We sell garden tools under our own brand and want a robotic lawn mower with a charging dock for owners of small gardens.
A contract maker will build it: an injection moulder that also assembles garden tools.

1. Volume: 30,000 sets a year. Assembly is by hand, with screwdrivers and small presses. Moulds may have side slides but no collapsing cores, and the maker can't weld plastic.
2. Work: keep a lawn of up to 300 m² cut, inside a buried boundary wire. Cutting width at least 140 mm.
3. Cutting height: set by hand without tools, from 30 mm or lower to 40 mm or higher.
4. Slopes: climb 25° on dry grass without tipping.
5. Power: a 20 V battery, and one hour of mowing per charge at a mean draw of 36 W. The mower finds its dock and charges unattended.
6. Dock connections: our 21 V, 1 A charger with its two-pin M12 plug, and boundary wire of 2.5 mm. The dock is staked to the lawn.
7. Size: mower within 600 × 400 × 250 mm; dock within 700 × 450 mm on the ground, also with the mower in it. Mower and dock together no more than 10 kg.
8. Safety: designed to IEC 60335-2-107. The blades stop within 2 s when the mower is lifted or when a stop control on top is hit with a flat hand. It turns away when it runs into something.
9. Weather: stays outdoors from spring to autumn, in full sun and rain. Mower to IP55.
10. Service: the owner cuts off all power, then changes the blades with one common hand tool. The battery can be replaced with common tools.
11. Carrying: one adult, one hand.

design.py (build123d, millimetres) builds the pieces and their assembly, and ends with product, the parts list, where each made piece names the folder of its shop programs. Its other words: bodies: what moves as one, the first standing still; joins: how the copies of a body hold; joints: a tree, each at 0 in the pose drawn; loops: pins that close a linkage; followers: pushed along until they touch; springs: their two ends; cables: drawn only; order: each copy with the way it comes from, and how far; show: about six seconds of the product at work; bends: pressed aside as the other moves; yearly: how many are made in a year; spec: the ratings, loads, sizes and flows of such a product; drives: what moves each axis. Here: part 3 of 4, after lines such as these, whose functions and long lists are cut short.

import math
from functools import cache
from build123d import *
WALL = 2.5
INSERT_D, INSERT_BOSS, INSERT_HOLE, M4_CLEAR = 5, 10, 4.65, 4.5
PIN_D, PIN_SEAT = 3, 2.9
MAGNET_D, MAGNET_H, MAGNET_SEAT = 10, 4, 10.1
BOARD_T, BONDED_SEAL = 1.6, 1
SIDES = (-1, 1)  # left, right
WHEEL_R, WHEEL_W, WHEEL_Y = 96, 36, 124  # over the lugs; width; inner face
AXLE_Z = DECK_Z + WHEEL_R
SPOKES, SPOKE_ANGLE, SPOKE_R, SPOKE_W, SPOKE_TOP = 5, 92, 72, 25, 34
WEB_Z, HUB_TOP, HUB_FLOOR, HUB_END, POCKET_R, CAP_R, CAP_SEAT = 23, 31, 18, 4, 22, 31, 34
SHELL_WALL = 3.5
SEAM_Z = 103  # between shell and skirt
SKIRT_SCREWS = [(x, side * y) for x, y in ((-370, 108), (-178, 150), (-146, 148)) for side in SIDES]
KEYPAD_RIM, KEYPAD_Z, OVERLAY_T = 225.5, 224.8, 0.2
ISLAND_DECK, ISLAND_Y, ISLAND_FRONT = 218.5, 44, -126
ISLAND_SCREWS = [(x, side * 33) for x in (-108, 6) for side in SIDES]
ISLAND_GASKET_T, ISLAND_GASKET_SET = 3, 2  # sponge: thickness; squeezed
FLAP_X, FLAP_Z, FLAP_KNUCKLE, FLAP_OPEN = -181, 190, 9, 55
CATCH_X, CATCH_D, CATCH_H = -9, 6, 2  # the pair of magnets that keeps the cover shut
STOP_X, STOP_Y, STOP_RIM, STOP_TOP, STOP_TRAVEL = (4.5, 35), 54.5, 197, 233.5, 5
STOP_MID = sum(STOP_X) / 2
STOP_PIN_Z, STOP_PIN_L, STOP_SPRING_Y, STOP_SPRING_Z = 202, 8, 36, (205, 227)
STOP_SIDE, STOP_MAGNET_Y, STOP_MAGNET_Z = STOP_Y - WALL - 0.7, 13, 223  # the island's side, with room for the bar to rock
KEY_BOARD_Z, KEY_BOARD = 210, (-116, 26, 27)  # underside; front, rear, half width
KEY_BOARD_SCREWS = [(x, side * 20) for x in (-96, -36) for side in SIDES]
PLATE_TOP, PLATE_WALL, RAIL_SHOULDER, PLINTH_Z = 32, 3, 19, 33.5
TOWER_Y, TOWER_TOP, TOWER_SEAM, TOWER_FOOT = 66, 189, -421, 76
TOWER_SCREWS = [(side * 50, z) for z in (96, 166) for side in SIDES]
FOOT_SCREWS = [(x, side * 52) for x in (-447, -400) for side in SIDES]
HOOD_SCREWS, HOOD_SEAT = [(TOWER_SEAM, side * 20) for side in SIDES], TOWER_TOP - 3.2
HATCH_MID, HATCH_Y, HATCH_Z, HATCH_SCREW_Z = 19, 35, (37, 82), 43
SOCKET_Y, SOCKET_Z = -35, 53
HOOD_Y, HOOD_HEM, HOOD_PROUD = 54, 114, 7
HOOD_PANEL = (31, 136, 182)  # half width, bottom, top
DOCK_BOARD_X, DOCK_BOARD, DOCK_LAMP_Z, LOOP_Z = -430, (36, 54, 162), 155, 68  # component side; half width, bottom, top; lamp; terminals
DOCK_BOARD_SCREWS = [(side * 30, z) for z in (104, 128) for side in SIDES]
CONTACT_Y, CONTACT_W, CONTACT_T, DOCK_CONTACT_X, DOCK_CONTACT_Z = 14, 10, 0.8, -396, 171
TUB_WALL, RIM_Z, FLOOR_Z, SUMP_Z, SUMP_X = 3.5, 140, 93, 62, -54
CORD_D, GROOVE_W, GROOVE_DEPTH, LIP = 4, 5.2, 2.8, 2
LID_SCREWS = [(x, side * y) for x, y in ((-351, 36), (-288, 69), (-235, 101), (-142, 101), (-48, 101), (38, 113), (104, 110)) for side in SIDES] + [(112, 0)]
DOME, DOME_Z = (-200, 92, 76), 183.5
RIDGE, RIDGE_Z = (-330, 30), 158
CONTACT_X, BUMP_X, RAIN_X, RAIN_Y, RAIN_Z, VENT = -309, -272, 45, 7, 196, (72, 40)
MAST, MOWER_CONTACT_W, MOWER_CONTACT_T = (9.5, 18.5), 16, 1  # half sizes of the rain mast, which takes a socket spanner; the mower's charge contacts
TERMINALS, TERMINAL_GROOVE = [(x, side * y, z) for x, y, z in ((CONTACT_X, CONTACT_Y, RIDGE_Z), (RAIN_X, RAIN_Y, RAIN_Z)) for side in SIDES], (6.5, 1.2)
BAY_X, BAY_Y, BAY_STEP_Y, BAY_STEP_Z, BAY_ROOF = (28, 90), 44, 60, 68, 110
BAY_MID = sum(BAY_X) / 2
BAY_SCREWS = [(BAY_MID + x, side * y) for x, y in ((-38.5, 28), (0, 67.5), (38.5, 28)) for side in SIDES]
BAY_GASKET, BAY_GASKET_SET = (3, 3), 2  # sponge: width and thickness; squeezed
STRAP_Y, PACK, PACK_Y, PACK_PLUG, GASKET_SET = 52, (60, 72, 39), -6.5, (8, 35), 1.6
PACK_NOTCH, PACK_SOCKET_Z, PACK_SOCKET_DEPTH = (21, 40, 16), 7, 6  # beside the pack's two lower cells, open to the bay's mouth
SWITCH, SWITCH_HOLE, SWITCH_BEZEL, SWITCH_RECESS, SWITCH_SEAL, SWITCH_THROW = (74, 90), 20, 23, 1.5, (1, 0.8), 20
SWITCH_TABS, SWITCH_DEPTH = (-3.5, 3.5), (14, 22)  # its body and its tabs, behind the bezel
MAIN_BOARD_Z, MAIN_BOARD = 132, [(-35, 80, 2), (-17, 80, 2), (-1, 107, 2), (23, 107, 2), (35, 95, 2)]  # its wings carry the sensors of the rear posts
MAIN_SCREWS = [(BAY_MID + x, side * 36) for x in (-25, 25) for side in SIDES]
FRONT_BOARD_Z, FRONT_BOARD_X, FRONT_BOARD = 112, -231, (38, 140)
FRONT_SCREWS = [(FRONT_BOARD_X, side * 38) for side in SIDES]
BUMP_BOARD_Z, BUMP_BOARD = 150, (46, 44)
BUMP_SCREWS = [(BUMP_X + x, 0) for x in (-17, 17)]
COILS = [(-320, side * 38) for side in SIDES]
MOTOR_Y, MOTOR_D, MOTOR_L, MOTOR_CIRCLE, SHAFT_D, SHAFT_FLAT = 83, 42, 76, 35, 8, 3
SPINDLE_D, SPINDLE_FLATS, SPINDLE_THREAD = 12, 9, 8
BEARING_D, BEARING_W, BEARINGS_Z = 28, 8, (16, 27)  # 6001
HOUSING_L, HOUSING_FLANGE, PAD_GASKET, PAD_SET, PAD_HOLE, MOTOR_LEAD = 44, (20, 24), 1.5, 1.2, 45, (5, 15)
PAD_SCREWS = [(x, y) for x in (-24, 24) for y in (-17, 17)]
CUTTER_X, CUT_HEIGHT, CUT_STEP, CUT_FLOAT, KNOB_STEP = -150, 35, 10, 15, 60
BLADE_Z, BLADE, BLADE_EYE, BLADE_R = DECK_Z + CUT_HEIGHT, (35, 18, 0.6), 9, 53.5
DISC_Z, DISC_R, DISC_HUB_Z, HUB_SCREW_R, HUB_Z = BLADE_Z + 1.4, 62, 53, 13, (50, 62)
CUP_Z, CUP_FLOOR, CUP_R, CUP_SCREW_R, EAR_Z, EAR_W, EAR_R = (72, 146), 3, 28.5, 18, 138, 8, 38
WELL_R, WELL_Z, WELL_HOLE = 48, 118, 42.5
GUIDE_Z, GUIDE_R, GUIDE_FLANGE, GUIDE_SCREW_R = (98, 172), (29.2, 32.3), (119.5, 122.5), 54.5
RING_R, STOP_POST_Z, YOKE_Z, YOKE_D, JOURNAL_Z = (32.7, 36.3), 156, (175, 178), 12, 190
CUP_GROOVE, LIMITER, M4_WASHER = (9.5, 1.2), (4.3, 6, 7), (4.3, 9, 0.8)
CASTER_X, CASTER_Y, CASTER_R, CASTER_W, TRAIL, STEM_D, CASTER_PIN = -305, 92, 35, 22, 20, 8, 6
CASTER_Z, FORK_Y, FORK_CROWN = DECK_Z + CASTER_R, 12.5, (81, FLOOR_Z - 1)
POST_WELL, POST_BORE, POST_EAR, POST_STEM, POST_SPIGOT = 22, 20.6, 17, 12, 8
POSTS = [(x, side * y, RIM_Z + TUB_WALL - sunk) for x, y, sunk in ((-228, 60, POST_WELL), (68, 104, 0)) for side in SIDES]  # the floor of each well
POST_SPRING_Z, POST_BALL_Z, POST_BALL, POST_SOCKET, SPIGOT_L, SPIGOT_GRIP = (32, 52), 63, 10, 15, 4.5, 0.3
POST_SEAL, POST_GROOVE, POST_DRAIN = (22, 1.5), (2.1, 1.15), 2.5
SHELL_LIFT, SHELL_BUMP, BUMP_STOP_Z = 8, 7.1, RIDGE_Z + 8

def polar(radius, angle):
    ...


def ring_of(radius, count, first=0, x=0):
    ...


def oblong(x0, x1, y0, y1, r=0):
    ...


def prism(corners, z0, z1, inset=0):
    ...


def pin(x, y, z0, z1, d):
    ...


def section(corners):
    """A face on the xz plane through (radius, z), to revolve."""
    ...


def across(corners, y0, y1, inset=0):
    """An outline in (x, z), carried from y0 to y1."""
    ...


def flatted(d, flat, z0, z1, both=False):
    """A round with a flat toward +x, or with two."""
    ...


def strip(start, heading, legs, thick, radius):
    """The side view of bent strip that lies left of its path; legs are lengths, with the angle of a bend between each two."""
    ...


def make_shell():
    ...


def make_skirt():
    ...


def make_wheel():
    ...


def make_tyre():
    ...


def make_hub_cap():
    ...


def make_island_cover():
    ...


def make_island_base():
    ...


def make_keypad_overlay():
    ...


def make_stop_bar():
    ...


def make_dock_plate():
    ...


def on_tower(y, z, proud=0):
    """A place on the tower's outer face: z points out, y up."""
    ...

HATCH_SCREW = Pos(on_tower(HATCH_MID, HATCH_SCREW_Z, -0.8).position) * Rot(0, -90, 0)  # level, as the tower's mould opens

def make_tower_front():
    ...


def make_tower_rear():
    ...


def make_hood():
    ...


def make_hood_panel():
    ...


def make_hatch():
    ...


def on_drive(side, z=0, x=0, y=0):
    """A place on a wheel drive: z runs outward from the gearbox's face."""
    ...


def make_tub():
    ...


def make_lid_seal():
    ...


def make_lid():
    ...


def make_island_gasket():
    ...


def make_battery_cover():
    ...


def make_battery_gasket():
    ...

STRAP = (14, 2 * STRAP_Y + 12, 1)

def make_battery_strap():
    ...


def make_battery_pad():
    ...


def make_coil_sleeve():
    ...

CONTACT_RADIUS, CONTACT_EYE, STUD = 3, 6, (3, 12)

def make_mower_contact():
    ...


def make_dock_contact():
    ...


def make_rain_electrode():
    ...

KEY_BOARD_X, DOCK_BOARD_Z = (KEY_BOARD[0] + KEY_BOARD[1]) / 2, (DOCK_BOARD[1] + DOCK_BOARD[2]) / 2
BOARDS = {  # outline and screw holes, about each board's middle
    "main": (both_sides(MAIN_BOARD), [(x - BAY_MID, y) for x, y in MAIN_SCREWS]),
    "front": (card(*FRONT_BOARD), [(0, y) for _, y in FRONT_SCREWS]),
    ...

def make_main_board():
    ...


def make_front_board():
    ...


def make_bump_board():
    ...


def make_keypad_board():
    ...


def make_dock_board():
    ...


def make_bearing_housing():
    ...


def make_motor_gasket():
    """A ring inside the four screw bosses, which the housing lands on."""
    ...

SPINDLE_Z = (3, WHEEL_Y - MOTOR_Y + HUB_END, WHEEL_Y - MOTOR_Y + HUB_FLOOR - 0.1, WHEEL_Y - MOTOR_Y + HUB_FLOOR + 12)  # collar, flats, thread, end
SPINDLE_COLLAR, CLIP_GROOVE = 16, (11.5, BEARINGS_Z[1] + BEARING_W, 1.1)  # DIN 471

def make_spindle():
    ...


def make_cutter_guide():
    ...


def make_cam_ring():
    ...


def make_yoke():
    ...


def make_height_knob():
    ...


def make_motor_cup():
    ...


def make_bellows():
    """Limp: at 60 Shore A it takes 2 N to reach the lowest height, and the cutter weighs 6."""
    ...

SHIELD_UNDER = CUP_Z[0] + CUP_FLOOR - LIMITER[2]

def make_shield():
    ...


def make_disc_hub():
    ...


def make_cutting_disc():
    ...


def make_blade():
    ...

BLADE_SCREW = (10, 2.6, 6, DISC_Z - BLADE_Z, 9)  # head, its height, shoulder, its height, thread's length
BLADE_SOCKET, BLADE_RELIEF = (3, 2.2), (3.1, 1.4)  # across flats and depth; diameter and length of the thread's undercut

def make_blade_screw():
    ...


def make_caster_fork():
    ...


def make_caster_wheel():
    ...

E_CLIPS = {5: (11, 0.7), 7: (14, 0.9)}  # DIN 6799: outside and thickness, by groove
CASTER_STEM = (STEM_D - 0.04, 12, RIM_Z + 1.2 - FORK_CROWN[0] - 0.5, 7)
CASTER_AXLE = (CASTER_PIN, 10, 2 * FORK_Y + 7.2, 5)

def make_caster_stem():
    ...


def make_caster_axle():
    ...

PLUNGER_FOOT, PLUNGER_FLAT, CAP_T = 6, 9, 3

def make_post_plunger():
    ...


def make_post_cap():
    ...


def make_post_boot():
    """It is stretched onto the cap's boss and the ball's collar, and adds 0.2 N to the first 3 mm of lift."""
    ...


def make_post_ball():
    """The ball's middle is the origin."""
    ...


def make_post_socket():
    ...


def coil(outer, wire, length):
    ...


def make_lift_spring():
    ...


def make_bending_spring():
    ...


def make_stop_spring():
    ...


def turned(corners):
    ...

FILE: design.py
def make_gearmotor():
    r = MOTOR_D / 2
    with BuildPart() as case:
        revolve(section([(0, -MOTOR_L), (r - 1, -MOTOR_L), (r - 0.3, -MOTOR_L + 1), (r - 0.3, -43), (r, -43), (r, 0), (BEARING_D / 2 - 0.03, 0), (BEARING_D / 2 - 0.03, 2), (SHAFT_D / 2 + 0.05, 2), (SHAFT_D / 2 + 0.05, -8), (0, -8)]), Axis.Z)
        with Locations(*ring_of(MOTOR_CIRCLE / 2, 4, 45)):
            Hole(2, 8)
    return case.part


def make_gearmotor_shaft():
    with BuildPart() as shaft:
        add([pin(0, 0, -7.9, 3, SHAFT_D), flatted(SHAFT_D, SHAFT_FLAT, 3, 14)])
    return shaft.part


BLADE_MOTOR = (48, 50)


def make_blade_motor():
    d, length = BLADE_MOTOR
    with BuildPart() as case:
        revolve(section([(0, length), (d / 2 - 1.5, length), (d / 2, length - 1.5), (d / 2, 0), (10.95, 0), (10.95, -2), (SHAFT_D / 2 + 0.05, -2), (SHAFT_D / 2 + 0.05, 10), (0, 10)]), Axis.Z)
        add([pin(x, y, 0, 7, 4) for x, y in ring_of(CUP_SCREW_R, 4, 45)], mode=Mode.SUBTRACT)
    return case.part


def make_blade_motor_shaft():
    with BuildPart() as shaft:
        add([pin(0, 0, HUB_Z[1], CUP_Z[0] + CUP_FLOOR + 9.9, SHAFT_D), flatted(SHAFT_D, SHAFT_FLAT, HUB_Z[0] + 0.3, HUB_Z[1])])
        add(pin(0, 0, HUB_Z[0], HUB_Z[0] + 10, 4), mode=Mode.SUBTRACT)
    return shaft.part


PACK_SOCKET = Pos(PACK[0] / 2 - PACK_NOTCH[0] / 2, PACK[1] / 2 - PACK_NOTCH[1] - PACK_SOCKET_DEPTH, PACK_SOCKET_Z) * Rot(-90, 0, 0) * Rot(0, 0, 180)


def make_battery():
    with BuildPart() as pack:
        Box(*PACK, align=(Align.CENTER, Align.CENTER, Align.MIN))
        fillet(pack.edges().filter_by(Axis.Z), 6)
        chamfer(pack.edges().group_by(Axis.Z)[-1], 2)
        with Locations((PACK[0] / 2, PACK[1] / 2)):
            Box(*PACK_NOTCH, align=(Align.MAX, Align.MAX, Align.MIN), mode=Mode.SUBTRACT)
        add(PACK_SOCKET * plug("VH", 3).scale(0.994), mode=Mode.SUBTRACT)  # it grips its plug
    return pack.part

def make_main_switch():
    """Its bezel bears on z = 0, and two sprung wings snap behind the panel."""
    r, (body, tabs), panel = SWITCH_HOLE / 2 - 0.1, SWITCH_DEPTH, TUB_WALL - SWITCH_RECESS + SWITCH_SEAL[1]
    with BuildPart() as switch:
        revolve(section([(0, -body), (r, -body), (r, 0), (SWITCH_BEZEL / 2, 0), (SWITCH_BEZEL / 2, 2, 1), (0, 2)]), Axis.Z)
        add([across([(side * (r - 1), -panel), (side * (r + 0.7), -panel), (side * (r - 0.3), 1 - body), (side * (r - 1), 1 - body)], -2.5, 2.5) for side in SIDES])
        add([prism(oblong(-2.4, 2.4, y - 0.4, y + 0.4), -tabs, -body) for y in SWITCH_TABS])
        Sphere(8.5, mode=Mode.SUBTRACT)
    return switch.part


def make_switch_rocker():
    with BuildPart() as rocker:
        Sphere(8.3)
        add(Plane.YZ * prism([(-10, -4), (10, -4), (10, 5.4), (0, 1.8), (-10, 1.8)], -10, 10), mode=Mode.INTERSECT)
    return rocker.part


def make_socket():
    """M12 coupling with two pins; its flange bears behind the panel, at z = 0."""
    with BuildPart() as socket:
        revolve(section([(0, -8), (6, -8), (6, -2.5), (10, -2.5), (10, 0), (8, 0), (8, 18.5), (7.5, 19), (6, 19), (6, 9), (0, 9)]), Axis.Z)
        add([pin(x, 0, -12, 16, 1.4) for x in (-2.5, 2.5)])
    return socket.part


def hexagon(across_flats, bore, high):
    with BuildPart() as nut:
        with BuildSketch():
            RegularPolygon(across_flats / 2, 6, major_radius=False)
            Circle(bore / 2, mode=Mode.SUBTRACT)
        extrude(amount=high)
    return nut.part


def pan_screw(d, length, head, high, tapping=False):
    tip = (0.1 * d, 0.8 * d) if tapping else (0.39 * d, 0.12 * d)
    return turned([(0, high), (head * 0.32, high), (head / 2, high * 0.5), (head / 2, 0), (d / 2, 0), (d / 2, tip[1] - length), (tip[0], -length), (0, -length)])


def washer(bore, outer, thick):
    return coil(outer, (outer - bore) / 2, thick)


def clip(groove, outer, thick, gap):
    with BuildPart() as ring:
        add(washer(groove, outer, thick))
        add(prism(oblong(0, outer, -gap / 2, gap / 2), 0, thick), mode=Mode.SUBTRACT)
    return ring.part


def lip_seal(shaft, outer):
    return turned([(shaft / 2 + 0.6, 0), (outer / 2 - 0.5, 0), (outer / 2 + 0.12, 0.6), (outer / 2 + 0.12, 6.4), (outer / 2 - 0.4, 7), (outer / 2 - 1.4, 7), (outer / 2 - 1.4, 1.5), (shaft / 2 + 2, 1.5), (shaft / 2 + 2, 6), (shaft / 2 + 0.6, 6), (shaft / 2, 5), (shaft / 2 + 0.6, 3)])


def o_ring(bore, cord):
    with BuildPart() as ring:
        Torus((bore + cord) / 2, cord / 2)
    return ring.part


def make_solder_tag():
    with BuildPart() as tag:
        extrude(Plane.XZ * strip((0, 0), 0, (6.05, 90, 7.05), 0.3, 0.3), 1.5, both=True)
        add(pin(0, 0, 0, 0.3, 5.5))
        Hole(1.6)
    return tag.part


PLUG_SERIES = {"XH": (2.5, 4.9, 5.75, 9.8), "VH": (3.96, 3.9, 9.4, 16.5)}  # JST: pitch, end walls, width, mated height


def plug(series, ways):
    """A header with its keyed plug."""
    pitch, ends, width, high = PLUG_SERIES[series]
    length = pitch * (ways - 1) + ends
    with BuildPart() as housing:
        Box(length, width, high * 0.7, align=(Align.CENTER, Align.CENTER, Align.MIN))
        Box(length - 1.6, width - 1.6, high, align=(Align.CENTER, Align.CENTER, Align.MIN))
        with Locations((0, 0.6 - width / 2, high * 0.7)):
            Box(length / 3, 1.2, 1.6, align=(Align.CENTER, Align.CENTER, Align.MIN))
    return housing.part


def rod(d, length, chamfered):
    return turned([(0, 0), (d / 2 - chamfered, 0), (d / 2, chamfered), (d / 2, length - chamfered), (d / 2 - chamfered, length), (0, length)])


def tapping_screw(d, length):
    return pan_screw(d, length, 1.9 * d, 0.83 * d, tapping=True)


def machine_screw(length):
    """ISO 7045 M4."""
    return pan_screw(4, length, 8, 3.1)


def make_gearmotor_screw():
    """ISO 4762 M4 x 50."""
    with BuildPart() as screw:
        add(turned([(0, 4), (3.2, 4), (3.5, 3.7), (3.5, 0), (2, 0), (2, -49.5), (1.55, -50), (0, -50)]))
        with BuildSketch(Plane.XY.offset(4)):
            RegularPolygon(1.5, 6, major_radius=False)
        extrude(amount=-2.2, mode=Mode.SUBTRACT)
    return screw.part


def bearing_ring(bore, outer):
    return turned([(bore / 2, 0, 0.3), (outer / 2, 0, 0.3), (outer / 2, BEARING_W, 0.3), (bore / 2, BEARING_W, 0.3)])


def make_insert():
    return turned([(2, 0), (INSERT_D / 2, 0), (INSERT_D / 2, -8), (2, -8)])


def make_stud():
    (d, length), neck = STUD, STUD[0] / 2 + 0.04
    return turned([(0, 0), (neck, 0), (neck, MOWER_CONTACT_T), (d / 2, MOWER_CONTACT_T), (d / 2, length - 0.35), (d / 2 - 0.35, length), (0, length)])


def make_vent():
    return turned([(0, 0), (7, 0), (7, 0.3), (0, 0.3)])


def make_bush():
    return turned([(4, 1), (7.5, 1), (7.5, 0), (5, 0), (5, -8.2), (4.6, -9), (4, -9)])


# ---------------------------------------------------------------- where the copies stand
def inverted(x, y, z):
    return Pos(x, y, z) * Rot(180, 0, 0)


def facing(way, x, y, z):
    """A place whose z points along +x (1) or -x (-1)."""
    return Pos(x, y, z) * Rot(0, way * 90, 0)


def along_y(x, y, z, side=1):
    return Pos(x, y, z) * Rot(-side * 90, 0, 0)


CUTTER = Pos(CUTTER_X, 0, 0)
WHEELS = [Plane((0, side * WHEEL_Y, AXLE_Z), x_dir=(polar(1, SPOKE_ANGLE)[0], 0, polar(1, SPOKE_ANGLE)[1]), z_dir=(0, side, 0)).location for side in SIDES]
SPINDLES = [wheel * Pos(0, 0, MOTOR_Y - WHEEL_Y) for wheel in WHEELS]
DRIVES = [on_drive(side) for side in SIDES]
CASTERS = [Pos(CASTER_X, side * CASTER_Y) for side in SIDES]
WELLS = [Pos(*post) for post in POSTS]
PIVOTS = [CUTTER * Rot(0, 0, 120 * k) * Pos(BLADE_R, 0, BLADE_Z) for k in range(3)]
BATTERY_Z, TAG_T, TERMINAL_WASHER, M3_NUT = BAY_STEP_Z, 0.3, (3.2, 9, 0.8), (5.5, 3, 2.4)
BATTERY, MAIN_SWITCH = Pos(BAY_MID, PACK_Y, BATTERY_Z), inverted(*SWITCH, SUMP_Z + SWITCH_RECESS - SWITCH_SEAL[1])
UNDER_TERMINALS = [inverted(x, y, z - TUB_WALL) for x, y, z in TERMINALS]
MOWER_TAGS = [place * Pos(0, 0, TERMINAL_WASHER[2] + M3_NUT[2]) for place in UNDER_TERMINALS[:2]]  # between two nuts, so that no plastic bears the contact's pressure
RAIN_TAGS = [place * Pos(0, 0, TERMINAL_WASHER[2]) * Rot(0, 0, -side * 90) for place, side in zip(UNDER_TERMINALS[2:], SIDES)]
CUP_SCREWS = [inverted(x, y, SHIELD_UNDER) for x, y in ring_of(CUP_SCREW_R, 4, 45, CUTTER_X)]
BOARD_PLACES = {
    "main": Pos(BAY_MID, 0, MAIN_BOARD_Z),
    "front": Pos(FRONT_BOARD_X, 0, FRONT_BOARD_Z),
    "bump": Pos(BUMP_X, 0, BUMP_BOARD_Z),
    "keypad": Pos(KEY_BOARD_X, 0, KEY_BOARD_Z),
    "dock": Plane((DOCK_BOARD_X + BOARD_T, 0, DOCK_BOARD_Z), x_dir=(0, -1, 0), z_dir=(-1, 0, 0)).location,
}
PLUGS = {  # board, series, ways, x, y, angle, side of the board
    "battery": ("main", "VH", 3, *PACK_PLUG, 180, -1),
    "switch": ("main", "VH", 2, 26, 57, 0, -1),
    "blade motor": ("main", "VH", 8, -1, 61, 0, 1),
    "left motor": ("main", "XH", 8, -29, -17, 90, 1),
    "right motor": ("main", "XH", 8, -29, 17, 90, 1),
    "to front": ("main", "XH", 9, 2.75, -62, 0, 1),
    "to keypad": ("main", "XH", 7, -29, -52, 90, 1),
    "rain": ("main", "XH", 3, 24, 21.25, 90, 1),
    "charge": ("main", "XH", 2, -29, 47, 90, 1),
    "front": ("front", "XH", 9, 13, -14, 90, 1),
    "to bump": ("front", "XH", 4, -13, 0, 90, 1),
    "left coil": ("front", "XH", 2, -13, -20, 90, 1),
    "right coil": ("front", "XH", 2, -13, 20, 90, 1),
    "bump": ("bump", "XH", 4, 0, -12, 0, -1),
    "keypad": ("keypad", "XH", 7, -12, 0, 90, -1),
    "supply": ("dock", "XH", 2, 8, -24, 0, -1),
    "contacts": ("dock", "XH", 2, 0, 28, 0, -1),
}
PLUG_KINDS = sorted({(series, ways) for _, series, ways, *_ in PLUGS.values()})


def plug_place(name):
    board, _, _, x, y, angle, side = PLUGS[name]
    return BOARD_PLACES[board] * (Pos(x, y, BOARD_T) if side > 0 else inverted(x, y, 0)) * Rot(0, 0, angle * side)


def plugs_of(series, ways):
    return [name for name, data in PLUGS.items() if data[1:3] == (series, ways)]


def plug_piece(name):
    return "Plug {} {}".format(*PLUGS[name][1:3])


def plugs_on(board, sides=SIDES):
    return [f"{plug_piece(name)}-{plugs_of(*data[1:3]).index(name) + 1}" for name, data in PLUGS.items() if data[0] == board and data[6] in sides]


if __name__ == "__main__":
    wheel, tyre, hub_cap, housing, motor_gasket, spindle = make_wheel(), make_tyre(), make_hub_cap(), make_bearing_housing(), make_motor_gasket(), make_spindle()
    gearmotor, gearmotor_shaft, gearmotor_screw, blade, blade_screw = make_gearmotor(), make_gearmotor_shaft(), make_gearmotor_screw(), make_blade(), make_blade_screw()
    fork, caster_wheel, stem, axle, bush, sleeve = make_caster_fork(), make_caster_wheel(), make_caster_stem(), make_caster_axle(), make_bush(), make_coil_sleeve()
    plunger, post_cap, ball, ball_socket = make_post_plunger(), make_post_cap(), make_post_ball(), make_post_socket()
    lift_spring, bending_spring, stop_spring = make_lift_spring(), make_bending_spring(), make_stop_spring()
    mower_contact, dock_contact, electrode, tag, terminal_seal = make_mower_contact(), make_dock_contact(), make_rain_electrode(), make_solder_tag(), o_ring(3, 1.5)
    long_screw, short_screw, small_screw = tapping_screw(3.9, 16), tapping_screw(3.9, 13), tapping_screw(2.9, 9.5)
    m4x14, m4x12, m4x8, m3_nut, stud, boot = machine_screw(14), machine_screw(12), machine_screw(8), hexagon(*M3_NUT), make_stud(), make_post_boot()
    limiter, m4_washer, terminal_washer, post_seal = washer(*LIMITER), washer(*M4_WASHER), washer(*TERMINAL_WASHER), o_ring(*POST_SEAL)
    insert, magnet, stop_pin, pickup = make_insert(), rod(MAGNET_D, MAGNET_H, 0.15), rod(PIN_D, STOP_PIN_L, 0.3), rod(10, 14, 0.5)
    catch_magnet, shield_seal, screw_seal = rod(CATCH_D, CATCH_H, 0.15), o_ring(LIMITER[1], 1.5), washer(4.5, 7, BONDED_SEAL)
    inner_ring, outer_ring, circlip = bearing_ring(SPINDLE_D, 17.1), bearing_ring(17.7, BEARING_D), clip(CLIP_GROOVE[0], 15.6, 1, 3.3)
    wheel_seal, wheel_washer, wheel_nut = lip_seal(SPINDLE_D, BEARING_D), washer(8.4, 16, 1.6), hexagon(13, SPINDLE_THREAD, 9.2)
    stem_clip, axle_clip = (clip(groove, *E_CLIPS[groove], 0.83 * groove) for groove in (CASTER_STEM[3], CASTER_AXLE[3]))
    plugs = {kind: plug(*kind) for kind in PLUG_KINDS}
    assembly = Compound(children=[
        Location() * make_dock_plate(),  # Dock plate-1
        Location() * make_tower_front(),  # Tower front-1
        Location() * make_tower_rear(),  # Tower rear-1
        Location() * make_hood(),  # Hood-1
        on_tower(0, HOOD_PANEL[1], HOOD_PROUD - WALL - 1.5) * make_hood_panel(),  # Hood panel-1
        on_tower(HATCH_MID, HATCH_Z[0]) * make_hatch(),  # Hatch-1
        HATCH_SCREW * small_screw,  # Hatch screw-1
        on_tower(SOCKET_Y, SOCKET_Z, -WALL) * make_socket(),  # Socket-1
        on_tower(SOCKET_Y, SOCKET_Z) * Rot(0, 0, 30) * hexagon(19, 16, 4),  # Socket nut-1
        BOARD_PLACES["dock"] * make_dock_board(),  # Dock board-1
        *[facing(1, DOCK_BOARD_X + BOARD_T, y, z) * small_screw for y, z in DOCK_BOARD_SCREWS],  # Dock board screw
        *[facing(1, DOCK_CONTACT_X - CONTACT_T, side * CONTACT_Y, DOCK_CONTACT_Z) * dock_contact for side in SIDES],  # Dock contact
        *[facing(-1, DOCK_CONTACT_X - CONTACT_T, side * CONTACT_Y, DOCK_CONTACT_Z) * small_screw for side in SIDES],  # Dock contact screw
        *[facing(1, TOWER_SEAM + 3, y, z) * long_screw for y, z in TOWER_SCREWS],  # Tower screw
        *[inverted(x, y, HOOD_SEAT - 0.03) * short_screw for x, y in HOOD_SCREWS],  # Hood screw
        *[inverted(x, y, PLINTH_Z - PLATE_WALL) * short_screw for x, y in FOOT_SCREWS],  # Foot screw
        Location() * make_tub(),  # Tub-1
        Pos(0, 0, RIM_Z - GROOVE_DEPTH) * make_lid_seal(),  # Lid seal-1
        Location() * make_lid(),  # Lid-1
        *[Pos(x, y, RIM_Z + TUB_WALL) * long_screw for x, y in LID_SCREWS],  # Lid screw
        Pos(*VENT, DOME_Z) * make_vent(),  # Vent-1
        *[place * gearmotor for place in DRIVES],  # Gearmotor
        *[place * gearmotor_shaft for place in SPINDLES],  # Gearmotor shaft
        *[place * spindle for place in SPINDLES],  # Spindle
        *[place * housing for place in DRIVES],  # Bearing housing
        *[place * Pos(0, 0, z) * outer_ring for place in DRIVES for z in BEARINGS_Z],  # Bearing outer ring
        *[place * Pos(0, 0, z) * inner_ring for place in SPINDLES for z in BEARINGS_Z],  # Bearing inner ring
        *[place * Pos(0, 0, CLIP_GROOVE[1]) * circlip for place in SPINDLES],  # Circlip
        *[place * Pos(0, 0, HOUSING_L - 7) * wheel_seal for place in DRIVES],  # Spindle seal
        *[place * Pos(x, y, HOUSING_L) * screw_seal for place in DRIVES for x, y in ring_of(MOTOR_CIRCLE / 2, 4, 45)],  # Gearmotor screw seal
        *[place * Pos(x, y, HOUSING_L + BONDED_SEAL) * gearmotor_screw for place in DRIVES for x, y in ring_of(MOTOR_CIRCLE / 2, 4, 45)],  # Gearmotor screw
        *[place * Pos(0, 0, HOUSING_FLANGE[0] - (PAD_GASKET + PAD_SET) / 2) * motor_gasket for place in DRIVES],  # Motor gasket
        *[place * Pos(x, y, HOUSING_FLANGE[1]) * long_screw for place in DRIVES for x, y in PAD_SCREWS],  # Housing screw
        *[place * wheel for place in WHEELS],  # Wheel
        *[place * tyre for place in WHEELS],  # Tyre
        *[place * Pos(0, 0, HUB_FLOOR) * wheel_washer for place in WHEELS],  # Wheel washer
        *[place * Pos(0, 0, HUB_FLOOR + 1.6) * wheel_nut for place in WHEELS],  # Wheel nut
        *[place * hub_cap for place in WHEELS],  # Hub cap
        *[place * end * bush for place in CASTERS for end in (inverted(0, 0, FLOOR_Z), Pos(0, 0, RIM_Z))],  # Caster bush
        *[place * fork for place in CASTERS],  # Caster fork
        *[place * Pos(0, 0, FORK_CROWN[0] + 0.5) * stem for place in CASTERS],  # Caster stem
        *[place * Pos(0, 0, FORK_CROWN[0] + 0.5 + CASTER_STEM[2]) * stem_clip for place in CASTERS],  # Stem clip
        *[place * along_y(TRAIL, 0, CASTER_Z) * caster_wheel for place in CASTERS],  # Caster wheel
        *[place * along_y(TRAIL, -CASTER_AXLE[2] / 2, CASTER_Z) * axle for place in CASTERS],  # Caster axle
        *[place * along_y(TRAIL, CASTER_AXLE[2] / 2, CASTER_Z) * axle_clip for place in CASTERS],  # Axle clip
        CUTTER * make_bellows(),  # Bellows-1
        CUTTER * make_cutter_guide(),  # Cutter guide-1
        *[Pos(x, y, GUIDE_FLANGE[1]) * long_screw for x, y in ring_of(GUIDE_SCREW_R, 4, 45, CUTTER_X)],  # Guide screw
        CUTTER * make_cam_ring(),  # Cam ring-1
        CUTTER * make_yoke(),  # Yoke-1
        CUTTER * Pos(0, 0, JOURNAL_Z - 1.35) * o_ring(YOKE_D, 2),  # O-ring-1
        CUTTER * make_height_knob(),  # Height knob-1
        CUTTER * Pos(0, 0, JOURNAL_Z + 14) * long_screw,  # Knob screw-1
        CUTTER * make_motor_cup(),  # Motor cup-1
        CUTTER * Pos(0, 0, CUP_Z[0] - 6) * lip_seal(SHAFT_D, 22),  # Blade seal-1
        *[Pos(x, y, CUP_Z[0] + CUP_FLOOR - CUP_GROOVE[1] / 2) * shield_seal for x, y in ring_of(CUP_SCREW_R, 4, 45, CUTTER_X)],  # Shield screw seal
        CUTTER * Pos(0, 0, CUP_Z[0] + CUP_FLOOR) * make_blade_motor(),  # Blade motor-1
        CUTTER * make_blade_motor_shaft(),  # Blade motor shaft-1
        CUTTER * make_shield(),  # Shield-1
        *[place * Pos(0, 0, -LIMITER[2]) * limiter for place in CUP_SCREWS],  # Shield sleeve
        *[place * m4_washer for place in CUP_SCREWS],  # Shield washer
        *[place * Pos(0, 0, M4_WASHER[2]) * m4x14 for place in CUP_SCREWS],  # Shield screw
        CUTTER * make_disc_hub(),  # Disc hub-1
        CUTTER * Pos(0, 0, HUB_Z[0] - 1) * washer(4.3, 12, 1),  # Hub washer-1
        CUTTER * inverted(0, 0, HUB_Z[0] - 1) * m4x8,  # Hub screw-1
        CUTTER * make_cutting_disc(),  # Cutting disc-1
        *[inverted(x, y, HUB_Z[0]) * m4x8 for x, y in ring_of(HUB_SCREW_R, 3, 60, CUTTER_X)],  # Disc screw
        *[place * inverted(0, 0, DISC_Z - BLADE_Z) * insert for place in PIVOTS],  # Disc insert
        *[place * blade for place in PIVOTS],  # Blade
        *[place * inverted(0, 0, 0) * blade_screw for place in PIVOTS],  # Blade screw
        *[inverted(x, y, SUMP_Z) * insert for x, y in BAY_SCREWS],  # Bay insert
        Pos(BAY_MID, PACK_Y, BAY_ROOF - 4) * make_battery_pad(),  # Battery pad-1
        BATTERY * make_battery(),  # Battery-1
        BATTERY * PACK_SOCKET * plugs["VH", 3],  # Battery plug-1
        MAIN_SWITCH * make_main_switch(),  # Main switch-1
        MAIN_SWITCH * make_switch_rocker(),  # Switch rocker-1
        MAIN_SWITCH * Pos(0, 0, -sum(SWITCH_SEAL) / 2) * washer(SWITCH_HOLE - 0.2, SWITCH_BEZEL, SWITCH_SEAL[0]),  # Switch gasket-1
        Pos(BAY_MID, 0, BATTERY_Z - STRAP[2]) * make_battery_strap(),  # Battery strap-1
        *[inverted(BAY_MID, side * STRAP_Y, BATTERY_Z - STRAP[2]) * small_screw for side in SIDES],  # Strap screw
        Pos(0, 0, SUMP_Z - (BAY_GASKET[1] + BAY_GASKET_SET) / 2) * make_battery_gasket(),  # Battery gasket-1
        Location() * make_battery_cover(),  # Battery cover-1
        *[inverted(x, y, SUMP_Z - BAY_GASKET_SET - WALL) * m4x12 for x, y in BAY_SCREWS],  # Cover screw
        BOARD_PLACES["main"] * make_main_board(),  # Main board-1
        *[Pos(x, y, MAIN_BOARD_Z + BOARD_T) * small_screw for x, y in MAIN_SCREWS],  # Main board screw
        BOARD_PLACES["front"] * make_front_board(),  # Front board-1
        *[Pos(x, y, FRONT_BOARD_Z + BOARD_T) * small_screw for x, y in FRONT_SCREWS],  # Front board screw
        BOARD_PLACES["bump"] * make_bump_board(),  # Bump board-1
        *[inverted(x, y, BUMP_BOARD_Z) * small_screw for x, y in BUMP_SCREWS],  # Bump board screw
        BOARD_PLACES["keypad"] * make_keypad_board(),  # Keypad board-1
        *[inverted(x, y, KEY_BOARD_Z) * small_screw for x, y in KEY_BOARD_SCREWS],  # Keypad board screw
        *[plug_place(name) * plugs["VH", 2] for name in plugs_of("VH", 2)],  # Plug VH 2
        *[plug_place(name) * plugs["VH", 3] for name in plugs_of("VH", 3)],  # Plug VH 3
        *[plug_place(name) * plugs["VH", 8] for name in plugs_of("VH", 8)],  # Plug VH 8
        *[plug_place(name) * plugs["XH", 2] for name in plugs_of("XH", 2)],  # Plug XH 2
        *[plug_place(name) * plugs["XH", 3] for name in plugs_of("XH", 3)],  # Plug XH 3
        *[plug_place(name) * plugs["XH", 4] for name in plugs_of("XH", 4)],  # Plug XH 4
        *[plug_place(name) * plugs["XH", 7] for name in plugs_of("XH", 7)],  # Plug XH 7
        *[plug_place(name) * plugs["XH", 8] for name in plugs_of("XH", 8)],  # Plug XH 8
        *[plug_place(name) * plugs["XH", 9] for name in plugs_of("XH", 9)],  # Plug XH 9
        *[Pos(x, y, FLOOR_Z + TUB_WALL) * sleeve for x, y in COILS],  # Coil sleeve
        *[Pos(x, y, FLOOR_Z + TUB_WALL + 2) * pickup for x, y in COILS],  # Pickup coil
        *[Pos(x, y, z - TERMINAL_GROOVE[1] / 2) * terminal_seal for x, y, z in TERMINALS],  # Terminal seal
        *[Location((CONTACT_X, side * CONTACT_Y, RIDGE_Z), 180) * mower_contact for side in SIDES],  # Mower contact
        *[inverted(CONTACT_X, side * CONTACT_Y, RIDGE_Z + MOWER_CONTACT_T) * stud for side in SIDES],  # Contact stud
        *[place * terminal_washer for place in UNDER_TERMINALS],  # Terminal washer
        *[place * Pos(0, 0, TERMINAL_WASHER[2]) * m3_nut for place in UNDER_TERMINALS[:2]],  # Stud nut
        *[Pos(RAIN_X, side * RAIN_Y, RAIN_Z) * electrode for side in SIDES],  # Rain electrode
        *[place * tag for place in MOWER_TAGS + RAIN_TAGS],  # Solder tag
        *[place * Pos(0, 0, TAG_T) * m3_nut for place in MOWER_TAGS + RAIN_TAGS],  # Tag nut
        Pos(0, 0, DOME_Z - (ISLAND_GASKET_T - ISLAND_GASKET_SET) / 2) * make_island_gasket(),  # Island gasket-1
        Location() * make_island_base(),  # Island base-1
        *[inverted(x, y, DOME_Z - TUB_WALL) * long_screw for x, y in ISLAND_SCREWS],  # Island screw
        Pos(0, 0, KEYPAD_Z) * make_keypad_overlay(),  # Keypad overlay-1
        Location() * make_island_cover(),  # Island cover-1
        *[Pos(CATCH_X, 0, z) * catch_magnet for z in (ISLAND_DECK - CATCH_H - 0.2, ISLAND_DECK + 0.2)],  # Catch magnet
        along_y(FLAP_X, -FLAP_KNUCKLE - 3, FLAP_Z) * rod(PIN_D, 24, 0.3),  # Cover pin-1
        *[Pos(STOP_MID, side * STOP_SPRING_Y, STOP_SPRING_Z[0]) * stop_spring for side in SIDES],  # Stop spring
        Location() * make_stop_bar(),  # Stop bar-1
        *[Pos(STOP_MID, side * STOP_MAGNET_Y, STOP_MAGNET_Z) * magnet for side in SIDES],  # Stop magnet
        *[along_y(STOP_MID, side * (STOP_Y - 0.2 - STOP_PIN_L), STOP_PIN_Z, side) * stop_pin for side in SIDES],  # Stop pin
        *[place * plunger for place in WELLS],  # Post plunger
        *[place * magnet for place in WELLS],  # Lift magnet
        *[place * Pos(0, 0, PLUNGER_FOOT) * lift_spring for place in WELLS],  # Lift spring
        *[place * Pos(0, 0, POST_WELL + POST_GROOVE[1] / 2) * post_seal for place in WELLS[:2]],  # Post seal
        *[place * Pos(0, 0, POST_WELL) * post_cap for place in WELLS],  # Post cap
        *[place * Pos(ear, 0, POST_WELL + CAP_T) * small_screw for place in WELLS for ear in (-POST_EAR, POST_EAR)],  # Post screw
        *[place * Pos(0, 0, POST_SPRING_Z[0]) * bending_spring for place in WELLS],  # Bending spring
        *[place * Pos(0, 0, POST_BALL_Z) * ball for place in WELLS],  # Post ball
        *[place * boot for place in WELLS[:2]],  # Post boot
        *[place * Pos(0, 0, POST_BALL_Z) * ball_socket for place in WELLS],  # Post socket
        Location() * make_shell(),  # Shell-1
        Pos(BUMP_X, 0, RIDGE_Z + 4) * magnet,  # Bump magnet-1
        Location() * make_skirt(),  # Skirt-1
        *[inverted(x, y, SEAM_Z - SHELL_WALL) * short_screw for x, y in SKIRT_SCREWS],  # Skirt screw
    ])

# ---------------------------------------------------------------- the product
GREY, DARK, BLACK, PALE = "#4a4a4c plastic", "#38383a plastic", "#1c1c1e plastic", "#d8d8d0 plastic"
STAINLESS, RUBBER = ("stainless steel 304", "stainless steel"), ("rubber EPDM", "black rubber")
MADE = {  # material, finish
    "Shell": ("ASA", GREY), "Skirt": ("ASA", "#6cbe2d plastic"), "Island base": ("ASA", DARK), "Island cover": ("ASA", GREY), "Stop bar": ("ASA", "#e02630 plastic"),
    "Island gasket": ("foam", "black foam"), "Height knob": ("ASA", "#6cbe2d plastic"),
    "Keypad overlay": ("PET", "#08080a plastic"), "Hood panel": ("PC", "#08080a plastic"),  # both are smoked: they look black, and the lamps shine through
    "Tub": ("ABS", BLACK), "Lid": ("ABS", BLACK), "Battery cover": ("ABS", BLACK), "Battery gasket": ("foam", "black foam"), "Battery strap": STAINLESS, "Battery pad": ("foam", "black foam"),
    "Wheel": ("PA6", DARK), "Tyre": ("TPE", "#3c3c3e rubber"), "Hub cap": ("PP", DARK),
    "Spindle": ("stainless steel 303", "stainless steel"), "Bearing housing": ("PA6-GF30", BLACK), "Motor gasket": ("rubber NBR", "black rubber"),
    "Caster fork": ("PA6-GF30", BLACK), "Caster wheel": ("PP", DARK), "Caster stem": STAINLESS, "Caster axle": STAINLESS,
    "Cutter guide": ("PA6-GF30", BLACK), "Cam ring": ("acetal (POM)", PALE), "Yoke": ("acetal (POM)", PALE), "Motor cup": ("PA6-GF30", BLACK), "Bellows": RUBBER, "Shield": ("PP", BLACK),
    "Disc hub": ("aluminium 6061-T6", "aluminium"), "Cutting disc": ("PA6-GF30", BLACK), "Blade": ("stainless steel 420", "stainless steel"), "Blade screw": STAINLESS,
    "Post plunger": ("PA6", BLACK), "Post cap": ("acetal (POM)", BLACK), "Post ball": ("acetal (POM)", BLACK), "Post socket": RUBBER, "Post boot": ("silicone", "black rubber"),
    "Lift spring": STAINLESS, "Bending spring": STAINLESS, "Stop spring": STAINLESS,
    "Coil sleeve": RUBBER, "Mower contact": ("brass C260", "nickel"), "Dock contact": ("phosphor bronze", "nickel"), "Rain electrode": STAINLESS,
    "Main board": ("FR4", "green plastic"), "Front board": ("FR4", "green plastic"), "Bump board": ("FR4", "green plastic"), "Keypad board": ("FR4", "green plastic"), "Dock board": ("FR4", "green plastic"),
    "Dock plate": ("PP-GF30", BLACK), "Tower front": ("ASA", BLACK), "Tower rear": ("ASA", BLACK), "Hatch": ("ASA", BLACK), "Hood": ("ASA", DARK),
}
STANDARD = {  # hub, disc, shield and gearmotor screws carry a patch of threadlocker, as the blade screws do
    "TAPPING 3.9x16": ["Lid screw", "Housing screw", "Guide screw", "Island screw", "Knob screw", "Tower screw"],
    "TAPPING 3.9x13": ["Skirt screw", "Hood screw", "Foot screw"],
    "TAPPING 2.9x9.5": ["Main board screw", "Front board screw", "Bump board screw", "Keypad board screw", "Dock board screw", "Post screw", "Strap screw", "Hatch screw", "Dock contact screw"],
    "ISO4762 M4x50": ["Gearmotor screw"], "ISO7045 M4x14": ["Shield screw"], "ISO7045 M4x12": ["Cover screw"], "ISO7045 M4x8": ["Hub screw", "Disc screw"],
    "ISO4032 M3": ["Tag nut", "Stud nut"], "ISO7089 M4": ["Shield washer"], "ISO7040 M8": ["Wheel nut"], "ISO7089 M8": ["Wheel washer"], "INSERT M4x8": ["Bay insert", "Disc insert"],
    "DIN6799 7": ["Stem clip"], "DIN6799 5": ["Axle clip"],
    "ORING 12x2": ["O-ring"], "ORING 3x1.5": ["Terminal seal"], "ORING 6x1.5": ["Shield screw seal"], "ORING 22x1.5": ["Post seal"], "MAGNET 10x4": ["Lift magnet", "Bump magnet", "Stop magnet"], "MAGNET 6x2": ["Catch magnet"],
}


def thread(male, d, pitch, start, end):
    return {"male": male, "d": d, "pitch": pitch, "from": list(start), "to": list(end)}


def bought(name, material, finish, grams, **more):
    return {"bought": name, "material": material, "finish": finish, "grams": grams, **more}


GEARMOTOR = "brushless gear motor 42 mm, 20 V 16 W, 40 rpm, three stages 100:1, with Hall sensors"
MOTOR = "brushless motor 48 mm, 20 V 45 W, 3000 rpm, with Hall sensors and two 608 bearings"
BEARING = "sealed ball bearing 6001-2RS, 12 x 28 x 8"
SOCKET = "M12 panel connector, 2 pins, 4 A, IP67, M16 x 1.5 with nut"
ROCKER = "sealed round rocker switch, hole 20, on-off, 16 A 24 V DC, IP65"
PIECES = {name: {"folder": name.lower().replace(" ", "_"), "material": material, "finish": finish} for name, (material, finish) in MADE.items()}
PIECES |= {name: {"bought": part} for part, names in STANDARD.items() for name in names}
PIECES |= {f"Plug {series} {ways}": bought(f"JST {series} header with keyed plug, {ways} ways", "PA66", "white plastic", 0.25 * ways) for series, ways in PLUG_KINDS}
PIECES |= {
    "Gearmotor": bought(GEARMOTOR, "steel", "zinc steel", 590, threads=[thread(False, 4, 0.7, (x, y, 0), (x, y, -8)) for x, y in ring_of(MOTOR_CIRCLE / 2, 4, 45)]),
    "Gearmotor shaft": bought(GEARMOTOR, "steel", "steel", 8),
    "Blade motor": bought(MOTOR, "steel", "black paint", 380, threads=[thread(False, 4, 0.7, (x, y, 0), (x, y, 7)) for x, y in ring_of(CUP_SCREW_R, 4, 45)]),
    "Blade motor shaft": bought(MOTOR, "steel", "steel", 12, threads=[thread(False, 4, 0.7, (0, 0, HUB_Z[0] + 0.3), (0, 0, HUB_Z[0] + 10))]),
    "Battery": bought("lithium-ion pack 18 V (20 V full) 3.5 Ah, 9 A peak, five 18650 cells, with protection board and thermistor", "ABS", "#2458a8 plastic", 355),
    "Bearing inner ring": bought(BEARING, "steel", "steel", 7),
    "Bearing outer ring": bought(BEARING, "steel", "steel", 15),
    "Socket": bought(SOCKET, "brass", "black plastic", 14, threads=[thread(True, 16, 1.5, (0, 0, 0), (0, 0, 18))]),
    "Socket nut": bought("panel nut M16 x 1.5", "brass", "nickel", 4, threads=[thread(False, 16, 1.5, (0, 0, 0), (0, 0, 4))]),
    "Pickup coil": bought("ferrite drum inductor 10 x 14, 100 mH, with leads", "ferrite", "black plastic", 4),
    "Lid seal": bought("silicone sponge cord 4 mm, joined to a ring", "foam", "grey rubber", 8),
    "Vent": bought("self-adhesive membrane vent on a polyester carrier, 14 mm, IP67", "PET", "white plastic", 0.1),
    "Cover pin": bought("knurled grooved pin ISO 8740 3 x 24, stainless", *STAINLESS, 1.3),
    "Stop pin": bought("knurled grooved pin ISO 8740 3 x 8, stainless", *STAINLESS, 0.4),
    "Main switch": bought(ROCKER, "PA66", "black plastic", 4.5),
    "Switch rocker": bought(ROCKER, "PC", "black plastic", 1.6),
    "Switch gasket": bought("flat silicone panel gasket 20 x 23 x 1", "silicone", "black rubber", 0.1),
    "Battery plug": bought("JST VH header with keyed plug, 3 ways", "PA66", "white plastic", 0.75),
    "Shield sleeve": bought("compression limiter for M4, 4.3 x 6 x 7, stainless", *STAINLESS, 0.8),
    "Contact stud": bought("self-clinching stud M3 x 12, with a flush knurled head, stainless", *STAINLESS, 0.6, threads=[thread(True, STUD[0], 0.5, (0, 0, 2), (0, 0, STUD[1]))]),
    "Terminal washer": bought("large washer ISO 7093 M3, 9 x 0.8, stainless", *STAINLESS, 0.35),
    "Gearmotor screw seal": bought("bonded seal washer for M4, 4.5 x 7 x 1, stainless with a nitrile lip", *STAINLESS, 0.15),
    "Spindle seal": bought("rotary shaft seal 12 x 28 x 7, type A, nbr", "rubber", "black rubber", 7),
    "Blade seal": bought("rotary shaft seal 8 x 22 x 7, type A, nbr", "rubber", "black rubber", 5.1),
    "Circlip": bought("shaft circlip DIN 471 12 x 1, groove 11.5 x 1.1", "spring steel", "blackened spring steel", 0.5, flexible=True),
    "Caster bush": bought("flanged plain bush 8 x 10 x 10, flange 15, plastic", "filled pa6 with solid lubricant", "dark grey plastic", 0.55),
    "Hub washer": bought("large washer ISO 7093 M4, 12 x 1, stainless", *STAINLESS, 0.8),

    "Solder tag": bought("tinned ring lug for M3, with a long tail bent up", "brass, tinned", "tinned", 0.1),
}
for name in ("Lid", "Housing", "Gearmotor", "Knob", "Post", "Skirt", "Shield", "Hub", "Disc", "Cover", "Tower", "Hood", "Foot", "Hatch", "Dock contact"):  # these get wet
    PIECES[f"{name} screw"] |= dict(zip(("material", "finish"), STAINLESS))
for name in ("Shield washer", "Stem clip", "Axle clip"):
    PIECES[name] |= dict(zip(("material", "finish"), STAINLESS))
PIECES["Dock contact"]["flexible"] = True
PIECES["Spindle"]["threads"] = [thread(True, SPINDLE_THREAD, 1.25, (0, 0, SPINDLE_Z[2] + 2), (0, 0, SPINDLE_Z[3]))]
PIECES["Blade screw"]["threads"] = [thread(True, 4, 0.7, (0, 0, -BLADE_SCREW[3] - BLADE_RELIEF[1]), (0, 0, -BLADE_SCREW[3] - BLADE_SCREW[4]))]


def copies(name, count, first=1):
    return [f"{name}-{k}" for k in range(first, first + count)]


def one(*names, number=1):
    return [f"{name}-{number}" for name in names]


def of_side(name, each, k):
    """The copies of the left (1) or right (2) side."""
    return copies(name, each, each * (k - 1) + 1)


HANDS = {1: "left", 2: "right"}
BODIES = {
    "dock": [],
    "chassis": one("Tub", "Lid seal", "Lid", "Vent", "Bellows", "Cutter guide", "O-ring", "Battery pad", "Battery", "Battery plug", "Battery strap", "Battery gasket", "Battery cover", "Main switch", "Switch gasket")
    + one("Main board", "Front board", "Bump board", "Keypad board", "Island gasket", "Island base", "Keypad overlay", "Cover pin", "Catch magnet")
    + [copy for name in ("Gearmotor", "Bearing housing", "Spindle seal", "Motor gasket", "Strap screw", "Front board screw", "Bump board screw", "Coil sleeve", "Pickup coil", "Mower contact", "Contact stud", "Stud nut", "Rain electrode", "Stop spring", "Stop pin", "Post seal", "Post boot") for copy in copies(name, 2)]
    + [copy for name in ("Bearing outer ring", "Caster bush", "Guide screw", "Main board screw", "Keypad board screw", "Terminal seal", "Terminal washer", "Solder tag", "Tag nut", "Island screw", "Lift spring", "Post cap") for copy in copies(name, 4)]
    + copies("Lid screw", len(LID_SCREWS)) + copies("Gearmotor screw", 8) + copies("Gearmotor screw seal", 8) + copies("Housing screw", 8) + copies("Bay insert", 6) + copies("Cover screw", 6) + copies("Post screw", 8)
    + [copy for board in ("main", "front", "bump", "keypad") for copy in plugs_on(board)],
    **{f"{hand} wheel": one("Gearmotor shaft", "Spindle", "Circlip", "Wheel", "Tyre", "Wheel washer", "Wheel nut", "Hub cap", number=k) + of_side("Bearing inner ring", 2, k) for k, hand in HANDS.items()},
    **{f"{hand} fork": one("Caster fork", "Caster stem", "Stem clip", "Caster axle", "Axle clip", number=k) for k, hand in HANDS.items()},
    **{f"{hand} caster": one("Caster wheel", number=k) for k, hand in HANDS.items()},
    "knob": one("Cam ring", "Yoke", "Height knob", "Knob screw"),
    "cutter": one("Motor cup", "Blade seal", "Blade motor", "Shield") + [copy for name in ("Shield screw", "Shield screw seal", "Shield sleeve", "Shield washer") for copy in copies(name, 4)],
    "disc": one("Blade motor shaft", "Disc hub", "Hub washer", "Hub screw", "Cutting disc") + copies("Disc screw", 3) + copies("Disc insert", 3) + copies("Blade screw", 3),
    **{f"blade {k}": one("Blade", number=k) for k in (1, 2, 3)},
    "posts": copies("Post plunger", 4) + copies("Lift magnet", 4) + copies("Bending spring", 4),
    **{f"ball {k}": one("Post ball", number=k) for k in range(1, 5)},
    "shell": one("Shell", "Skirt", "Bump magnet") + copies("Skirt screw", len(SKIRT_SCREWS)) + copies("Post socket", 4),
    "stop bar": one("Stop bar") + copies("Stop magnet", 2),
    "island cover": ["Island cover-1", "Catch magnet-2"],
    "rocker": ["Switch rocker-1"],
}
JOINS = [
    ["Hood panel-1", "Hood-1", "glue"], ["Keypad overlay-1", "Island base-1", "glue"], ["Vent-1", "Lid-1", "glue"], ["Battery pad-1", "Tub-1", "glue"],
    ["Cover pin-1", "Lid-1", "press"], ["Catch magnet-1", "Island base-1", "glue"], ["Catch magnet-2", "Island cover-1", "glue"], ["Bump magnet-1", "Shell-1", "glue"], ["Blade seal-1", "Motor cup-1", "press"],
    *[[insert, host, "press"] for name, count, host in (("Bay insert", 6, "Tub-1"), ("Disc insert", 3, "Cutting disc-1")) for insert in copies(name, count)],  # pressed in hot, so that the plastic flows into their knurl
    *[[bush, "Tub-1", "press"] for bush in copies("Caster bush", 4)],
    *[[copy, f"{board.capitalize()} board-1", "solder"] for board in BOARDS for copy in plugs_on(board)],  # only the header is soldered: its plug pulls off
    *[[f"{a}-{k}", f"{b}-{k}", how] for k in HANDS for a, b, how in (("Tyre", "Wheel", "overmould"), ("Hub cap", "Wheel", "snap"), ("Spindle seal", "Bearing housing", "press"), ("Caster stem", "Caster fork", "press"), ("Contact stud", "Mower contact", "press"), ("Post boot", "Post cap", "press"), ("Pickup coil", "Coil sleeve", "press"))],
    *[[f"{a}-{k}", b, "press"] for k in HANDS for a, b in (("Coil sleeve", "Tub-1"), ("Stop pin", "Island base-1"))],
    ["Main switch-1", "Tub-1", "snap"], ["Battery plug-1", "Battery-1", "press"],  # the header is fast in the pack, and its plug pulls off
    *[one("Lift magnet", "Post plunger", number=k) + ["glue"] for k in range(1, 5)],
    *[[copy, "Stop bar-1", "glue"] for copy in copies("Stop magnet", 2)],
    *[[ring, f"Bearing housing-{k}", "press"] for k in HANDS for ring in of_side("Bearing outer ring", 2, k)],
    *[one("Bending spring", end, number=k) + ["press"] for k in range(1, 5) for end in ("Post plunger", "Post ball")],  # its end coils are wound on, and bed into the spigots
    *[[copy, "Shell-1", "glue"] for copy in copies("Post socket", 4)],
]
X, Y, Z = [1, 0, 0], [0, 1, 0], [0, 0, 1]
OUT = {"drive out": 300}
BENDS, BALLS = ([(x, y, z + height) for x, y, z in POSTS] for height in (sum(POST_SPRING_Z) / 2, POST_BALL_Z))
BUMP_ANGLE = round(math.degrees(math.asin(SHELL_BUMP / math.dist(BENDS[0], BALLS[0]))), 1)


def joint(name, kind, on, moves, at, axis, **more):
    return {"name": name, "type": kind, "on": on, "moves": moves, "at": list(at), "axis": axis, **more}


JOINTS = [
    joint("drive out", "slide", "dock", "chassis", (0, 0, AXLE_Z), X, range=[0, OUT["drive out"]], lifts_off=True, comes_out=True),  # the mower is free: its wheels drive and steer it, and step 9 down off the staked dock onto the lawn
    *[joint(f"{hand} wheel", "hinge", "chassis", f"{hand} wheel", (0, side * WHEEL_Y, AXLE_Z), Y) for side, hand in zip(SIDES, HANDS.values())],
    *[joint(f"{hand} swivel", "hinge", "chassis", f"{hand} fork", (CASTER_X, side * CASTER_Y, FLOOR_Z), Z, after=OUT) for side, hand in zip(SIDES, HANDS.values())],
    *[joint(f"{hand} caster", "hinge", f"{hand} fork", f"{hand} caster", (CASTER_X + TRAIL, side * CASTER_Y, CASTER_Z), Y) for side, hand in zip(SIDES, HANDS.values())],
    joint("height knob", "hinge", "chassis", "knob", (CUTTER_X, 0, JOURNAL_Z), Z, range=[-KNOB_STEP, KNOB_STEP], holds_by=["O-ring-1", "Yoke-1"]),
    joint("cutter lift", "slide", "chassis", "cutter", (CUTTER_X, 0, EAR_Z), Z, range=[-CUT_STEP, CUT_STEP + CUT_FLOAT]),
    joint("disc", "hinge", "cutter", "disc", (CUTTER_X, 0, HUB_Z[1]), Z),
    *[joint(f"blade {k + 1}", "hinge", "disc", f"blade {k + 1}", place.position, Z) for k, place in enumerate(PIVOTS)],
    joint("shell lift", "slide", "chassis", "posts", POSTS[0], Z, range=[0, SHELL_LIFT], after=OUT),  # each post also rises by itself
    joint("shell bump", "hinge", "posts", "ball 1", BENDS[0], Y, range=[-BUMP_ANGLE, BUMP_ANGLE], after=OUT, flexes="Bending spring-1"),  # the posts lean sideways just as far
    *[joint(f"post {k}", "hinge", "posts", f"ball {k}", BENDS[k - 1], Y, range=[-BUMP_ANGLE, BUMP_ANGLE], after=OUT, flexes=f"Bending spring-{k}") for k in (2, 3, 4)],
    joint("shell seat", "hinge", "ball 1", "shell", BALLS[0], Y, range=[-BUMP_ANGLE, BUMP_ANGLE], after=OUT),  # a ball in its socket, like the other three
    joint("stop", "slide", "chassis", "stop bar", (STOP_MID, 0, STOP_PIN_Z), Z, range=[-STOP_TRAVEL, 0]),
    joint("main switch", "hinge", "chassis", "rocker", MAIN_SWITCH.position, [-1, 0, 0], range=[0, SWITCH_THROW], holds_by=["Main switch-1", "Switch rocker-1"]),
    joint("island cover", "hinge", "chassis", "island cover", (FLAP_X, 0, FLAP_Z), [0, -1, 0], range=[0, FLAP_OPEN], holds_by="hand"),  # open, a hand holds it; shut, its two magnets do, with about 3 N
]
SPRINGS = [
    *[{"copy": f"Lift spring-{k + 1}", "from": ["posts", [x, y, z + PLUNGER_FOOT]], "to": ["chassis", [x, y, z + POST_WELL]]} for k, (x, y, z) in enumerate(POSTS)],
    *[{"copy": f"Bending spring-{k}", "from": ["posts", [x, y, z + POST_SPRING_Z[0]]], "to": [f"ball {k}", [x, y, z + POST_SPRING_Z[1]]]} for k, (x, y, z) in enumerate(POSTS, 1)],
    *[{"copy": f"Stop spring-{k}", "from": ["chassis", [STOP_MID, side * STOP_SPRING_Y, STOP_SPRING_Z[0]]], "to": ["stop bar", [STOP_MID, side * STOP_SPRING_Y, STOP_SPRING_Z[1]]]} for k, side in zip(HANDS, SIDES)],
    {"copy": "Bellows-1", "from": ["chassis", [CUTTER_X, 0, WELL_Z]], "to": ["cutter", [CUTTER_X, 0, CUP_Z[0]]]},  # a boot that only follows: the cutter sinks by its weight
    *[{"copy": f"Post boot-{k}", "from": ["chassis", [x, y, z + POST_WELL + CAP_T]], "to": [f"ball {k}", [x, y, z + POST_SPRING_Z[1]]]} for k, (x, y, z) in enumerate(POSTS[:2], 1)],
]

UP, DOWN, FRONT, REAR = (0, 0, 1), (0, 0, -1), (-1, 0, 0), (1, 0, 0)
OFF_TOWER = tuple(Plane(on_tower(0, 0)).z_dir)


def put(what, way=UP, travel=30, **more):
    return {"put": what if isinstance(what, list) else [what], "from": list(way), "travel": travel, **more}


def group(name, first, *steps):
    return {"group": name, "steps": [{"put": first if isinstance(first, list) else [first]}, *steps]}


def board_group(board):
    plugs = {side: plugs_on(board, [side]) for side in SIDES}
    return group(f"{board} board", f"{board.capitalize()} board-1", *(put(plugs[side], Plane(BOARD_PLACES[board]).z_dir * side, 20) for side in SIDES if plugs[side]))


def drive_steps(k, side):
    out, back, rings = (0, side, 0), (0, -side, 0), list(zip(of_side("Bearing outer ring", 2, k), of_side("Bearing inner ring", 2, k)))
    return [
        group(f"drive {k}", f"Bearing housing-{k}", put(list(rings[0]), back), put(list(rings[1]), out), put(f"Spindle-{k}", back, 80), put(f"Circlip-{k}", out, 45), put(f"Spindle seal-{k}", out, 45),
              put(one("Gearmotor", "Gearmotor shaft", number=k), back), put(of_side("Gearmotor screw seal", 4, k), out), put(of_side("Gearmotor screw", 4, k), out, 60)),
        put(f"Motor gasket-{k}", out), put(f"@drive {k}", out, 110), put(of_side("Housing screw", 4, k), out),
    ]


def wheel_steps(k, side):
    out = (0, side, 0)
    return [group(f"wheel {k}", f"Wheel-{k}", put(f"Tyre-{k}", out, 40)), put(f"@wheel {k}", out, 45), put(f"Wheel washer-{k}", out), put(f"Wheel nut-{k}", out), put(f"Hub cap-{k}", out)]  # the tyre comes on in the mould


def caster_steps(k):
    return [
        group(f"caster {k}", f"Caster fork-{k}", put(f"Caster stem-{k}", DOWN, 110), put(f"Caster wheel-{k}", DOWN, 60), put(f"Caster axle-{k}", (0, -1, 0), 45), put(f"Axle clip-{k}", FRONT, 15)),
        put(f"@caster {k}", DOWN, 70), put(f"Stem clip-{k}", FRONT, 15),
    ]


MOWER_STEPS = [
    put(copies("Bay insert", 6), DOWN), put(["Caster bush-1", "Caster bush-3"], DOWN), put(["Caster bush-2", "Caster bush-4"]),
    group("switch", one("Main switch", "Switch rocker"), put("Switch gasket-1")), put("@switch", DOWN),
    *[step for k, side in zip(HANDS, SIDES) for step in drive_steps(k, side)],
    put("Bellows-1", UP, 80), put("Cutter guide-1", UP, 60), put(copies("Guide screw", 4), UP, 70), put("Cam ring-1", UP, 60),
    group("cup", "Motor cup-1", put("Blade seal-1", UP, 90), put(copies("Shield screw seal", 4), UP, 90), put(one("Blade motor", "Blade motor shaft"), UP, 110)), put("@cup", UP, 135),
    put("Shield-1", DOWN), put(copies("Shield sleeve", 4), DOWN), put(copies("Shield washer", 4), DOWN), put(copies("Shield screw", 4), DOWN), put("Yoke-1"),
    put(copies("Coil sleeve", 2), UP, 60), put(copies("Pickup coil", 2), UP, 60),
    board_group("main"), put("@main board"), put(copies("Main board screw", 4)), board_group("front"), put("@front board", UP, 40), put(copies("Front board screw", 2), UP, 45),
    group("island", "Island base-1", board_group("keypad"), put("@keypad board", DOWN, 45), put(copies("Keypad board screw", 4), DOWN, 45), put("Keypad overlay-1"), put("Catch magnet-1"),
          group("stop bar", "Stop bar-1", put(copies("Stop magnet", 2), DOWN, 35)), put(copies("Stop spring", 2)), put("@stop bar", UP, 45), put("Stop pin-1", (0, -1, 0), 15), put("Stop pin-2", (0, 1, 0), 15)),
    group("lid", "Lid-1", put("Vent-1"), put(copies("Terminal seal", 4)), *[group(f"contact {k}", f"Mower contact-{k}", put(f"Contact stud-{k}")) for k in HANDS], put(["@contact 1", "@contact 2"]), put(copies("Rain electrode", 2)),
          put(copies("Terminal washer", 4), DOWN, 70), put(copies("Stud nut", 2), DOWN, 70), put(copies("Solder tag", 4), DOWN, 70), put(copies("Tag nut", 4), DOWN, 70),
          board_group("bump"), put("@bump board", DOWN), put(copies("Bump board screw", 2), DOWN), put("Island gasket-1"), put("@island"), put(copies("Island screw", 4), DOWN, 70)),
    put("Lid seal-1"), put("@lid", UP, 85), put(copies("Lid screw", len(LID_SCREWS))),
    put("O-ring-1"), put("Height knob-1"), put("Knob screw-1"), group("cover", "Island cover-1", put("Catch magnet-2", DOWN, 35)), put("@cover", UP, 50), put("Cover pin-1", (0, -1, 0), 50),
    *[group(f"plunger {k}", f"Post plunger-{k}", put(f"Lift magnet-{k}", DOWN, 10)) for k in range(1, 5)],
    put([f"@plunger {k}" for k in range(1, 5)]), put(copies("Lift spring", 4), UP, 45), put(copies("Post seal", 2)), put(copies("Post cap", 4)), put(copies("Post screw", 8)), put(copies("Bending spring", 4)), put(copies("Post ball", 4)), put(copies("Post boot", 2), UP, 50),
    *[step for k in HANDS for step in caster_steps(k)],
    *[step for k, side in zip(HANDS, SIDES) for step in wheel_steps(k, side)],
    put("Disc hub-1", DOWN), put("Hub washer-1", DOWN), put("Hub screw-1", DOWN),
    group("disc", "Cutting disc-1", put(copies("Disc insert", 3), DOWN), put(copies("Blade", 3), DOWN), put(copies("Blade screw", 3), DOWN)), put("@disc", DOWN), put(copies("Disc screw", 3), DOWN),
